**Product brief: stainless steel cable gland, M50**

**Who needs it and why**
- Panel builders and machine makers take one heavy round cable through the wall of a box that stands outdoors or is hosed down.
- The gland must hold the cable and keep out water and dust.

**What it fits**
- Entry thread: M50 x 1.5 to EN 60423, 6 to 15 mm long under the shoulder.
- Wall: flat, 1.5 to 6 mm thick, with a plain hole of 50.2 to 50.5 mm.
- Cable: round jacket, any size from 28 to 35 mm, with one set of sealing parts.

**Targets**
- IP68 at 5 bar for 30 minutes, on the wall and closed on a cable.
- Works from -40 to +100 °C, outdoors and wet.
- Holds the cable against a 100 N pull.
- Tightening must not twist the cable.
- Fitted with open spanners. Survives a heavy-handed 45 N m on the cable side.
- Stands no more than 50 mm off the wall before it is tightened.
- Weighs no more than 400 g complete.
- Worn sealing parts can be changed with the gland still on the wall.

**Volume**
- 10,000 a year.

**Our shop and suppliers**
- We are a fittings maker with lathes, mills, presses and finishing. Regular suppliers cover castings, forgings, sheet work, plastic and rubber moulding, springs, fasteners and standard seals.

**Design reasoning**

**What the gland has to withstand**

Water at 5 bar can get in along the jacket, behind whatever seals the jacket, and between gland and wall. Each path needs its own closed seal.

The worst mechanical load is 45 N m on the cable side. On a greased M50 thread that gives about 45 / (0.16 x 0.05) = 5,600 N of thrust. I set the locknut at 20 N m, which gives 2,500 N by the same sum.

**Gripping 28 to 35 mm with one seal**

1. **Fingers squeeze a rubber sleeve.** A cap nut with an inner cone bends a ring of plastic fingers inward, and they press the sleeve onto the jacket. One squeeze both seals and grips. Two alternatives lose:
   - *A plain rubber ring squashed endwise.* To close from a 35.5 bore to 28 inside a 41.1 outside, a 17.8 mm ring must shorten to 47% of its length. That is 9.4 mm, or more than six turns, just to touch the cable.
   - *A seal with a separate saddle clamp.* A clamp 12 mm wide on top of this 48 mm gland makes 60 mm, over the 50 mm limit.

2. **The cone is at 45 degrees and the cap travels 5 mm.** The tips can close by nearly 10 mm of diameter. The sleeve thickens as it closes, so about 6.3 mm at the fingers brings it onto a 28 mm cable, and the rest is squeeze. A cone at 30 degrees to the axis would close only 5.8 mm. At the end of travel a shoulder in the cap meets the body's rim, with the outer edge of the fingertips still on the cone.

3. **There are 16 fingers with slanted slots.** The slots are 1.38 mm wide at the tips. Cut radially, they would shut after 16 x 1.38 / π = 7.0 mm of diameter, which leaves only 0.7 mm to squeeze the sleeve on the smallest cable. At 45 degrees each slot measures 1.95 mm round the ring, which allows 9.9 mm. Each finger also covers the next slot, so the rubber has a backing.

4. **The fingers are PA6, 18 mm long and 1.8 mm thick at the root.** The cone bears on their outer edge, 15.8 mm above the root. Moving that edge 5 mm, at the end of the cap's travel, would strain the root of an evenly thick finger by about 1.5 x 1.8 x 5 / 15.8² = 5.4%. They thicken to about 2.8 mm where they meet the cone, which leaves more of the bend to the root: about 1.4 x 5.4 = 7.6%. Dry PA6 yields at about 4%.

5. **The sleeve is NBR, 65 Shore A, in a weather-protected compound for -40 °C.** Its 35.5 mm bore passes the largest cable. It ends 0.2 mm below the fingertips, so the turning cone meets nylon first.

**Closing the paths behind the seal**

6. **The sleeve's foot stands outside a ridge.** The foot goes 4 mm down into a groove in the insert, below the slots, and is stretched 1% over the ridge. Outside water presses it onto the ridge.

7. **The insert is separate and has its own O-ring.** It has to come out for service, so the gap to the body needs a seal. A 41 x 2 ring sits on a 42 mm land in a 45.1 mm seat, which squeezes it by 22%. With the cap off, it also keeps the insert in place.

8. **Six keys hold the insert still.** If half of the 45 N m crosses the cone, each key takes about 190 N, or 17 MPa in shear. The insert's base does not turn with the cap.

**Sealing to the wall**

9. **A collar stands inside the panel O-ring.** A face groove with an outer rim would need about 58 mm, and the hexagon measures 53.9. The collar is 1.35 mm high, so it stops the squeeze of a 1.8 mm cord at 25%. The remaining load goes from collar to wall: at most 2,500 N on 72 mm² with the largest hole, or 35 MPa. Its flank is dovetailed to hold the ring up against the hexagon.

10. **The undercut has a 45 degree upper flank.** A thin wall sits level with the undercut. With a square step, a 50.5 mm hole could slip 1.4 mm off centre, and the collar overlaps the hole's edge by only 0.45 mm. The flank limits the slip to 0.25 mm.

**Hexagons, threads and mass**

11. **Body and cap are 53.9 mm across flats, for a 54 spanner.** Hexagons of 60 would add about 90 g to the 386 g and break the 400 g limit. The price is a cap wall of only 1.75 mm at the thread relief. The cap thread is also M50 x 1.5.

12. **The locknut is 59.8 mm across flats and 5.5 mm thick.** Its bearing face is at least 4.6 mm wide; 54 flats would leave 1.65. Behind a 6 mm wall the whole nut is still on the thread. Behind 1.5 mm the thread covers 4.3 mm of it.

13. **The neck between hexagon and cap thread is 8.2 mm long.** It keeps the closed cap 19.3 mm above the wall. I allow 18 mm for the thickness of a common open spanner on the body. A plain 1.2 mm undercut would leave 12.3 mm, and many spanners of this size are thicker. The extra 7 mm weigh 38 g.

**Making 10,000 a year**

- **Body, stainless 303:** turned from 62 x 34 hollow bar, which saves drilling out the core. The cap end is turned, the flats are milled on the raw stub, and the entry end is turned last. The keyways run out in the funnel below the seat, so a broach passes through. Tumbled and passivated.
- **Cap nut, stainless 303:** from the same bar. Thread and cone are turned first, then the flats are milled and the dome turned. The thread needs a relief behind it. Tumbled, polished and passivated.
- **Locknut, stainless 304:** pierced and blanked from 6 mm plate, faced, bored, threaded last, tumbled and passivated.
- **Finger insert, PA6:** injection moulded, gated at the ends of the keys so that the thick base fills first. The slots widen toward the tips and the bore opens the same way, so a plain core draws out.
- **Sealing sleeve, NBR:** compression moulded, parted at the top edge and the lead-in, so no flash crosses the bore or foot.
- **Bought:** O-rings 50 x 1.8 and 41 x 2, NBR 70 Shore A, also in a weather-protected compound for -40 °C.

**Order of assembly**

1. Stand the body up and stretch the panel O-ring over the entry thread and behind the collar.
2. Put the inner O-ring on the insert and push both into the seat. The pointed keys find the keyways.
3. Push the sleeve into the fingers until its foot is home.
4. Grease the cap thread and run the cap on until it touches the fingers.
5. Grease the entry thread and run the locknut up to the O-ring.

**Check against the brief**

| Target | Verdict |
|---|---|
| M50 x 1.5 entry, 6 to 15 mm | Met: 15 mm with collar and undercut |
| Wall 1.5 to 6 mm, hole 50.2 to 50.5 | Wall: met, with the whole nut on the thread behind 6 mm and 4.3 mm of it behind 1.5 mm. Hole: met only at the drawn sizes, where the collar overlaps an off-centre 50.5 mm hole by 0.45 - 0.25 = 0.2 mm. The general tolerance of ±0.3 mm on the diameters of collar and flank can use that up, so both need ±0.1 mm before release |
| Cable 28 to 35 mm | Met by geometry: passage 35.5, closure nearly 10 mm |
| IP68, 5 bar | To be tested |
| -40 to +100 °C, outdoors and wet | To be tested; 303 resists rust less well than 304 |
| 100 N pull | To be tested; estimate 360 N (1,200 N squeeze x 0.3 friction) |
| No twisting of the cable | Insert keyed, with about 1 degree of play; how far the fingers lean sideways is to be tested |
| Open spanners | Met: the closed cap leaves 19.3 mm above the wall, for a spanner up to 18 mm thick on the body |
| 45 N m | Body: met, with 25 MPa in the threaded wall below the cap and at most 5,600 N / 60 mm² = 93 MPa where the cap stops on the rim, against a yield strength of at least 190 MPa for 303. Cap: its 1.75 mm wall under an open spanner is to be tested. Fingers: missed when moist; they are estimated to start bowing at about 35 N m on a mid-size cable. They must be thicker, to carry 45 / 35 = 1.3 times as much; the size has to be worked out for moist PA6, and it costs more strain at the root and some room for the sleeve |
| 50 mm off the wall | Met: 48.3 mm with the panel O-ring not yet squeezed |
| 400 g | Met: 386 g |
| Sealing parts changed on the wall | Met for the sleeve, insert and inner O-ring, which come out once the cap is off and the cable is drawn out. Missed for the panel O-ring: the gland must leave the wall. It is clamped between hexagon and wall, so I ask the buyer: may this one ring be changed with the gland taken off? |
| 10,000 a year | The processes suit it, but capacity isn't shown: 10,000 / 250 working days = 40 a day, and the machine time per gland has to be worked out |

**Weak spots**

- Working torque is 12 to 25 N m, depending on the cable. On small cables the fingers take some set, so the insert is changed with the sleeve. Whether they crack is open: the root strain of the thicker fingers has to be worked out for dry PA6 at -40 °C, and the fingers made longer if it is too high.
- An oversize or countersunk hole leaves the collar no seat, and the O-ring is then crushed.
- The panel O-ring stands about 0.4 mm past the middle of each flat.
- Stainless threads gall when dry, so the grease matters.

The model that follows still has the thin fingers. I won't release it until they are changed, collar and flank are held to ±0.1 mm, moist fingers have held 45 N m, every other test in the table is passed, and the buyer has answered on the panel O-ring.

design.py (build123d, millimetres) builds the pieces and their assembly, and ends with product, the parts list, where each made piece names the folder of its shop programs. Its other words: bodies: what moves as one, the first standing still; joins: how the copies of a body hold; joints: a tree, each at 0 in the pose drawn; flexible: thin and springy; stops: copies that meet at the end of a range; order: each copy with the way it comes from, and how far; show: about six seconds of the product at work; bends: pressed aside as the other moves; yearly: how many are made in a year; spec: the ratings, loads, sizes and flows of such a product; tools: tool points with their payload; tolerances: datums, sizes and fits that matter, by piece.

FILE: design.py
"""Stainless steel cable gland M50 x 1.5 with its locknut, for cables of 28 to 35."""

from math import radians, tan

from build123d import *


# Entry and cap threads: M50 x 1.5, 6g in 6H (EN 60423)
THREAD_D = 50
PITCH = 1.5
THREAD_CHAMFER = 1
UNDERCUT_D = 47.7  # DIN 76-1
COUNTERSINK_D = 50.6
EDGE_R = 0.4

# Hexagon of body and cap, for a 54 spanner
FLATS = 53.9
CORNERS_D = 60

# Body
ENTRY_L = 15  # passes a gland hole M50, 50.2 to 50.5
FLANGE_H = 6
FLANGE_ANGLE = 25
NECK_W = 8.2  # leaves room for a common spanner between the wall and the closed cap
# The collar seats on the wall inside the panel O-ring, in place of a face groove's rim
COLLAR_D = 51.4  # keeps the ring off the hole's edge
COLLAR_H = 1.35  # ends the ring's squeeze at 25%
COLLAR_ANGLE = 30  # dovetail that holds the ring up against the hexagon
RUN_OUT_W = 0.4  # floor of the entry thread's undercut, whose upper flank centres a thin wall
BODY_H = 43
ENTRY_BORE_D = 43
BODY_BORE_D = 35.8
FUNNEL_Z = 11  # leads a cable from the entry end into the insert
FUNNEL_ANGLE = 30
BORE_CHAMFER = 0.4
SEAT_D = 45.1  # takes the insert's crown and squeezes the inner O-ring by 22%
SEAT_H = 13.5  # its floor bears the cap's thrust
SEAT_MOUTH_D = 46.1  # lead-in for the inner O-ring
SEAT_MOUTH_H = 2.5
KEYS = 6
KEYWAY_W = 5.3
KEYWAY_D = 41.5

# Cap nut
CAP_Z = 38
CAP_H = 23.5
CAP_HEX_H = 13
CAP_ANGLE = 15
DOME_D = 52
DOME_R = 5
OPENING_D = 36.5
OPENING_H = 2.5
CONE_ANGLE = 45
CAP_BORE_D = 47.2
RELIEF_D = 50.4
RELIEF_W = 2.5
CAP_TRAVEL = 5  # from touching the fingers until the relief's end meets the body's rim

# Locknut, for a 60 spanner
NUT_FLATS = 59.8
NUT_CORNERS_D = 68.5
NUT_H = 5.5
NUT_ANGLE = 15
NUT_GAP = 2.4

# Finger insert
INSERT_BORE_D = 36.5
KEY_D = 40.8
KEY_W = 5
KEY_L = 5
KEY_POINT = 1.5  # leads the key into its keyway
KEY_DRAFT = 3  # on the inside
LAND_D = 42  # stretches the inner O-ring by 2.4%
LAND_H = 2.7
CROWN_D = 44.4
CROWN_BORE_D = 40.8
CROWN_Z = 8.5  # the fingers' roots
RIDGE_D = 37.8  # backs the sealing ring's foot; water outside presses the foot onto it
RIDGE_H = 4
RIDGE_ANGLE = 8
FINGERS = 16
FINGER_L = 18
TIP_D = 46.7
TIP_LAND = 0.6
SLOT_W = 1
SLOT_L = 8
SLOT_SLANT = 45  # from the radius: each finger covers the next slot, and its edge trails as the cap tightens
BLEND_R = 0.3
DRAFT = 0.6

# Sealing ring, 65 Shore A
SEAL_BORE_D = 35.5
LEAD_IN_D = 36.5
LEAD_IN_H = 1
SEAL_H = 17.8  # ends under the fingertips, clear of the cone
SEAL_D = 41.1
FOOT_D = 40.2  # clears the crown, so that no air is trapped
FOOT_BORE_D = 37.4  # stretched 1% over the ridge, and drawn at its free size
FOOT_CHAMFER_H = 1.5  # lead-in for a cable from the entry end

# O-rings, 70 Shore A: bore, cord; drawn stretched onto their seats, with a round cord
PANEL_RING = (50, 1.8)
INNER_RING = (41, 2)


def slope(run, angle):
    return run * tan(radians(angle))


UNDERCUT_DEPTH = (THREAD_D - UNDERCUT_D) / 2
COUNTERSINK_H = (COUNTERSINK_D - THREAD_D) / 2
FLANGE_TOP = ENTRY_L + FLANGE_H
FLANGE_DROP = slope((CORNERS_D - FLATS) / 2, FLANGE_ANGLE)
COLLAR_Z = ENTRY_L - COLLAR_H
COLLAR_ROOT_D = COLLAR_D - 2 * slope(COLLAR_H, COLLAR_ANGLE)
RUN_OUT_Z = COLLAR_Z - UNDERCUT_DEPTH - RUN_OUT_W
FUNNEL_TOP = FUNNEL_Z + slope((ENTRY_BORE_D - BODY_BORE_D) / 2, 90 - FUNNEL_ANGLE)
STOP_Z = BODY_H - CAP_Z + CAP_TRAVEL
CONE_TOP = CAP_H - OPENING_H
CONE_FOOT = CONE_TOP - slope((CAP_BORE_D - OPENING_D) / 2, CONE_ANGLE)
CAP_FOOT_DROP = slope((CORNERS_D - FLATS) / 2, CAP_ANGLE)
CAP_HEX_DROP = slope((CORNERS_D - DOME_D) / 2, CAP_ANGLE)
NUT_DROP = slope((NUT_CORNERS_D - NUT_FLATS) / 2, NUT_ANGLE)
NUT_Z = ENTRY_L - NUT_GAP - NUT_H
NUT_TRAVEL = NUT_GAP - COLLAR_H
SEAT_Z = BODY_H - SEAT_H
BASE_BORE_D = INSERT_BORE_D - 2 * slope(CROWN_Z, DRAFT)
TIP_BORE_D = CROWN_BORE_D + 2 * slope(FINGER_L, DRAFT)
TIP_Z = CROWN_Z + FINGER_L - slope((TIP_D - TIP_BORE_D) / 2 - TIP_LAND, CONE_ANGLE)
PANEL_CORD, INNER_CORD = PANEL_RING[1], INNER_RING[1]
PANEL_RING_D = COLLAR_ROOT_D + slope(PANEL_CORD, 45 + COLLAR_ANGLE / 2)


def half_section(*corners):
    """Corners given as (diameter, height), for a sketch that is revolved."""
    return [(d / 2, z) for d, z in corners]


def corners_at(sketch, *corners):
    return [sketch.vertices().sort_by_distance((r, z, 0))[0] for r, z in half_section(*corners)]


def make_body():
    with BuildPart() as body:
        with BuildSketch(Plane.XZ) as section:
            Polygon(*half_section(
                (ENTRY_BORE_D, 0),
                (THREAD_D - 2 * THREAD_CHAMFER, 0),
                (THREAD_D, THREAD_CHAMFER),
                (THREAD_D, RUN_OUT_Z - UNDERCUT_DEPTH),
                (UNDERCUT_D, RUN_OUT_Z),
                (UNDERCUT_D, RUN_OUT_Z + RUN_OUT_W),
                (THREAD_D, COLLAR_Z),
                (COLLAR_D, COLLAR_Z),
                (COLLAR_ROOT_D, ENTRY_L),
                (CORNERS_D, ENTRY_L),
                (CORNERS_D, FLANGE_TOP - FLANGE_DROP),
                (FLATS, FLANGE_TOP),
                (UNDERCUT_D, FLANGE_TOP),
                (UNDERCUT_D, FLANGE_TOP + NECK_W),
                (THREAD_D, FLANGE_TOP + NECK_W + UNDERCUT_DEPTH),
                (THREAD_D, BODY_H - THREAD_CHAMFER),
                (THREAD_D - 2 * THREAD_CHAMFER, BODY_H),
                (SEAT_MOUTH_D, BODY_H),
                (SEAT_D, BODY_H - SEAT_MOUTH_H),
                (SEAT_D, SEAT_Z),
                (BODY_BORE_D + 2 * BORE_CHAMFER, SEAT_Z),
                (BODY_BORE_D, SEAT_Z - BORE_CHAMFER),
                (BODY_BORE_D, FUNNEL_TOP),
                (ENTRY_BORE_D, FUNNEL_Z)), align=None)
            fillet(corners_at(section, (ENTRY_BORE_D, 0), (COLLAR_ROOT_D, ENTRY_L), (UNDERCUT_D, FLANGE_TOP)), EDGE_R)
        revolve(axis=Axis.Z)
        with BuildSketch():
            RegularPolygon(FLATS / 2, 6, major_radius=False)
        extrude(amount=BODY_H, mode=Mode.INTERSECT)
        # Keyways that keep the insert from turning with the cap
        with BuildSketch():
            with PolarLocations(KEYWAY_D / 4, KEYS):
                Rectangle(KEYWAY_D / 2, KEYWAY_W)
        extrude(amount=BODY_H, mode=Mode.SUBTRACT)
    return body.part


def make_cap_nut():
    with BuildPart() as cap:
        with BuildSketch(Plane.XZ) as section:
            Polygon(*half_section(
                (COUNTERSINK_D, 0),
                (FLATS, 0),
                (CORNERS_D, CAP_FOOT_DROP),
                (CORNERS_D, CAP_HEX_H - CAP_HEX_DROP),
                (DOME_D, CAP_HEX_H),
                (DOME_D, CAP_H),
                (OPENING_D, CAP_H),
                (OPENING_D, CONE_TOP),
                (CAP_BORE_D, CONE_FOOT),
                (CAP_BORE_D, STOP_Z),
                (RELIEF_D, STOP_Z),
                (RELIEF_D, STOP_Z - RELIEF_W),
                (THREAD_D, STOP_Z - RELIEF_W),
                (THREAD_D, COUNTERSINK_H)), align=None)
            fillet(corners_at(section, (DOME_D, CAP_H)), DOME_R)
            fillet(corners_at(section, (DOME_D, CAP_HEX_H), (OPENING_D, CAP_H), (OPENING_D, CONE_TOP)), EDGE_R)
        revolve(axis=Axis.Z)
        with BuildSketch():
            RegularPolygon(FLATS / 2, 6, major_radius=False)
        extrude(amount=CAP_H, mode=Mode.INTERSECT)
    return cap.part


def make_locknut():
    with BuildPart() as nut:
        with BuildSketch(Plane.XZ):
            Polygon(*half_section(
                (COUNTERSINK_D, 0),
                (NUT_FLATS, 0),
                (NUT_CORNERS_D, NUT_DROP),
                (NUT_CORNERS_D, NUT_H),
                (COUNTERSINK_D, NUT_H),
                (THREAD_D, NUT_H - COUNTERSINK_H),
                (THREAD_D, COUNTERSINK_H)), align=None)
        revolve(axis=Axis.Z)
        with BuildSketch():
            RegularPolygon(NUT_FLATS / 2, 6, major_radius=False)
        extrude(amount=NUT_H, mode=Mode.INTERSECT)
    return nut.part


def make_finger_insert():
    """The base, which stands on the floor of the body's seat, is z = 0."""
    floor_d, floor_z, top = RIDGE_D + 2 * slope(RIDGE_H, RIDGE_ANGLE), CROWN_Z - RIDGE_H, CROWN_Z + FINGER_L
    with BuildPart() as slot:
        with BuildSketch(Plane.YZ) as gap:
            Trapezoid(SLOT_W + 2 * slope(FINGER_L, DRAFT), FINGER_L, 90 + DRAFT, align=(Align.CENTER, Align.MIN))
            fillet(gap.vertices().group_by(Axis.Y)[0], EDGE_R)
        extrude(amount=SLOT_L / 2, both=True)
    with BuildPart() as key:
        with BuildSketch(Plane.YZ) as flanks:
            Trapezoid(KEY_W, KEY_L, 90 + DRAFT, align=(Align.CENTER, Align.MAX))
            chamfer(flanks.vertices().group_by(Axis.Y)[0], KEY_POINT)
        extrude(amount=KEY_D / 2)
        with BuildSketch(Plane.XZ):
            Polygon(*half_section(
                (BASE_BORE_D - 2 * slope(KEY_L, KEY_DRAFT), -KEY_L),
                (KEY_D - 2 * slope(KEY_L, DRAFT), -KEY_L),
                (KEY_D, 0),
                (BASE_BORE_D, 0)), align=None)
        revolve(axis=Axis.Z, mode=Mode.INTERSECT)
    with BuildPart() as insert:
        with BuildSketch(Plane.XZ) as section:
            Polygon(*half_section(
                (BASE_BORE_D, 0),
                (LAND_D - 2 * slope(LAND_H, DRAFT), 0),
                (LAND_D, LAND_H),
                (CROWN_D - 2 * slope(CROWN_Z - LAND_H, DRAFT), LAND_H),
                (CROWN_D, CROWN_Z),
                (TIP_D, TIP_Z),
                (TIP_BORE_D + 2 * TIP_LAND, top),
                (TIP_BORE_D, top),
                (CROWN_BORE_D - 2 * slope(RIDGE_H, DRAFT), floor_z),
                (floor_d, floor_z),
                (RIDGE_D, CROWN_Z),
                (INSERT_BORE_D, CROWN_Z)), align=None)
            fillet(corners_at(section, (LAND_D, 0), (LAND_D, LAND_H), (TIP_BORE_D, top), (CROWN_BORE_D, floor_z),
                              (floor_d, floor_z), (RIDGE_D, CROWN_Z), (INSERT_BORE_D, CROWN_Z)), BLEND_R)
        revolve(axis=Axis.Z)
        # Keys
        with PolarLocations(0, KEYS):
            add(key.part)
        # Slots between the fingers
        with Locations((0, 0, CROWN_Z)), PolarLocations(CROWN_D / 2, FINGERS):
            add(slot.part, rotation=(0, 0, -SLOT_SLANT), mode=Mode.SUBTRACT)
    return insert.part


def make_sealing_ring():
    """The top of the insert's ridge is z = 0; the foot stands below it."""
    toe_d = FOOT_BORE_D + 2 * slope(RIDGE_H, RIDGE_ANGLE)
    with BuildPart() as seal:
        with BuildSketch(Plane.XZ) as section:
            Polygon(*half_section(
                (SEAL_BORE_D, FOOT_CHAMFER_H),
                (FOOT_BORE_D, 0),
                (toe_d, -RIDGE_H),
                (FOOT_D, -RIDGE_H),
                (SEAL_D, SEAL_H),
                (LEAD_IN_D, SEAL_H),
                (SEAL_BORE_D, SEAL_H - LEAD_IN_H)), align=None)
            fillet(corners_at(section, (toe_d, -RIDGE_H), (FOOT_D, -RIDGE_H)), BLEND_R)
        revolve(axis=Axis.Z)
    return seal.part


def make_o_ring(centre_d, cord):
    with BuildPart() as ring:
        Torus(centre_d / 2, cord / 2)
    return ring.part


def thread(male, start, end):
    return {"male": male, "d": THREAD_D, "pitch": PITCH, "from": [0, 0, start], "to": [0, 0, end]}


def degrees_for(travel):
    return 360 * travel / PITCH


if __name__ == "__main__":
    assembly = Compound(children=[
        Location((0, 0, 0)) * make_body(),  # Body-1
        Location((0, 0, CAP_Z)) * make_cap_nut(),  # Cap nut-1
        Location((0, 0, NUT_Z)) * make_locknut(),  # Locknut-1
        Location((0, 0, SEAT_Z)) * make_finger_insert(),  # Finger insert-1
        Location((0, 0, SEAT_Z + CROWN_Z)) * make_sealing_ring(),  # Sealing ring-1
        Location((0, 0, ENTRY_L - PANEL_CORD / 2)) * make_o_ring(PANEL_RING_D, PANEL_CORD),  # Panel O-ring-1
        Location((0, 0, SEAT_Z + LAND_H / 2)) * make_o_ring((LAND_D + SEAT_D) / 2, INNER_CORD),  # Inner O-ring-1
    ])

STEEL = {"material": "stainless steel 303", "finish": "stainless steel"}
PLATE = {"material": "stainless steel 304", "finish": "stainless steel"}
NBR = {"material": "rubber NBR", "finish": "black rubber"}  # a weather-protected compound for -40 C
SCREW = {"type": "screw", "on": "body", "at": [0, 0, 0], "pitch": PITCH, "comes_out": True}

product = {
    "name": "Stainless steel cable gland M50 x 1.5",
    "yearly": 10000,
    "pieces": {
        "Body": {"folder": "body", **STEEL, "threads": [
            thread(True, 0, RUN_OUT_Z), thread(True, FLANGE_TOP + NECK_W, BODY_H)]},
        "Cap nut": {"folder": "cap_nut", **STEEL, "threads": [thread(False, 0, STOP_Z - RELIEF_W)]},
        "Locknut": {"folder": "locknut", **PLATE, "threads": [thread(False, 0, NUT_H)]},
        # Only the fingers flex, most at their 1.8 thick roots; crown and base are stiff
        "Finger insert": {"folder": "finger_insert", "material": "PA6", "finish": "black plastic", "flexible": True},
        "Sealing ring": {"folder": "sealing_ring", **NBR},
        "Panel O-ring": {"bought": "ORING {}x{}".format(*PANEL_RING), **NBR},
        "Inner O-ring": {"bought": "ORING {}x{}".format(*INNER_RING), **NBR},
    },
    "bodies": {"body": ["Body-1"], "cap": ["Cap nut-1"], "locknut": ["Locknut-1"]},
    "joins": [
        ["Sealing ring-1", "Finger insert-1", "press"],  # the foot, stretched over the ridge
        # Squeezed between land and seat, the inner O-ring grips both, and keeps the insert in while the cap is off
        ["Inner O-ring-1", "Finger insert-1", "press"],
        ["Inner O-ring-1", "Body-1", "press"],
    ],
    # Both threads are greased and lock themselves; on a cable, rising torque stops the cap sooner
    "joints": [
        {"name": "cap", "moves": "cap", **SCREW, "axis": [0, 0, -1],
         "range": [-degrees_for(BODY_H - CAP_Z), degrees_for(CAP_TRAVEL)]},
        {"name": "locknut", "moves": "locknut", **SCREW, "axis": [0, 0, 1],
         "range": [-degrees_for(NUT_Z + NUT_H), degrees_for(NUT_TRAVEL)]},
    ],
    "stops": [
        {"joint": "cap", "at": degrees_for(CAP_TRAVEL), "between": ["Cap nut-1", "Body-1"]},
        {"joint": "locknut", "at": degrees_for(NUT_TRAVEL), "between": ["Locknut-1", "Body-1"]},
    ],
    # The cone bears on the fingertips, which carry the sealing ring inward ahead of it; both are drawn open
    "bends": [["Finger insert-1", "Cap nut-1"], ["Sealing ring-1", "Cap nut-1"]],
    # The panel O-ring is stretched over the thread, and both nuts are screwed on
    "order": [
        {"put": ["Body-1"]},
        {"put": ["Panel O-ring-1"], "from": [0, 0, -1], "travel": 20},
        {"group": "insert", "steps": [
            {"put": ["Finger insert-1"]},
            {"put": ["Inner O-ring-1"], "from": [0, 0, -1], "travel": 30}]},
        {"put": ["@insert"], "from": [0, 0, 1], "travel": 30},
        {"put": ["Sealing ring-1"], "from": [0, 0, 1], "travel": 25},
        {"put": ["Cap nut-1"], "from": [0, 0, 1], "travel": 30},
        {"put": ["Locknut-1"], "from": [0, 0, -1], "travel": 20},
    ],
    "show": [
        {"move": {"cap": -360, "locknut": -1080}, "seconds": 1.5},
        {"move": {"locknut": 0}, "seconds": 1.5},
        {"move": {"cap": 900}, "seconds": 2},
        {"move": {"cap": 0}, "seconds": 1.5},
    ],
    "tolerances": {
        "Body": {"general": "ISO 2768-mK", "datums": [[0, (COLLAR_D + THREAD_D) / 4, COLLAR_Z]], "features": [
            {"at": [0, SEAT_D / 2, SEAT_Z + LAND_H / 2], "size": "H9", "ra": 0.8},
            {"at": [0, COLLAR_D / 2, ENTRY_L], "place": 0.05, "ra": 1.6},
            *[{"at": [0, side * FLATS / 2, ENTRY_L + FLANGE_H / 2], "place": 0.05} for side in (-1, 1)]]},
        "Cap nut": {"general": "ISO 2768-mK", "features": [
            {"at": [0, CAP_BORE_D / 2, (STOP_Z + CONE_FOOT) / 2], "size": "H11"},
            *[{"at": [0, side * FLATS / 2, CAP_HEX_H / 2], "place": 0.05} for side in (-1, 1)]]},
        "Finger insert": {"features": [{"at": [0, LAND_D / 2, LAND_H / 2], "size": [-0.1, 0.15], "ra": 0.8}]},
    },
    "spec": {
        "size": [NUT_CORNERS_D, NUT_FLATS, CAP_Z + CAP_H],
        "grams": 386,
        "ip": 68,  # on a wall, closed on a cable
        "celsius": [-40, 100],
        "use": "outdoor, wet",
        "watts_lost": 0,
        "mates": [["Body-1", f"gland M{THREAD_D}"], ["Locknut-1", f"M{THREAD_D}x{PITCH}"]],
        "swap": {"pull": [0, 0, 1], "grip": "Body-1", "release": "locknut", "live": False, "tools": True},
        # The cap's proof torque (12 to 25 in use), the locknut's torque, water pressure and the cable's pull
        "loads": [{"joint": "cap", "newton_metres": 45}, {"joint": "locknut", "newton_metres": 20},
                  {"in": "Body-1", "bar": 5},
                  {"on": "Sealing ring-1", "newtons": 100, "way": [0, 0, 1]}],
    },
}
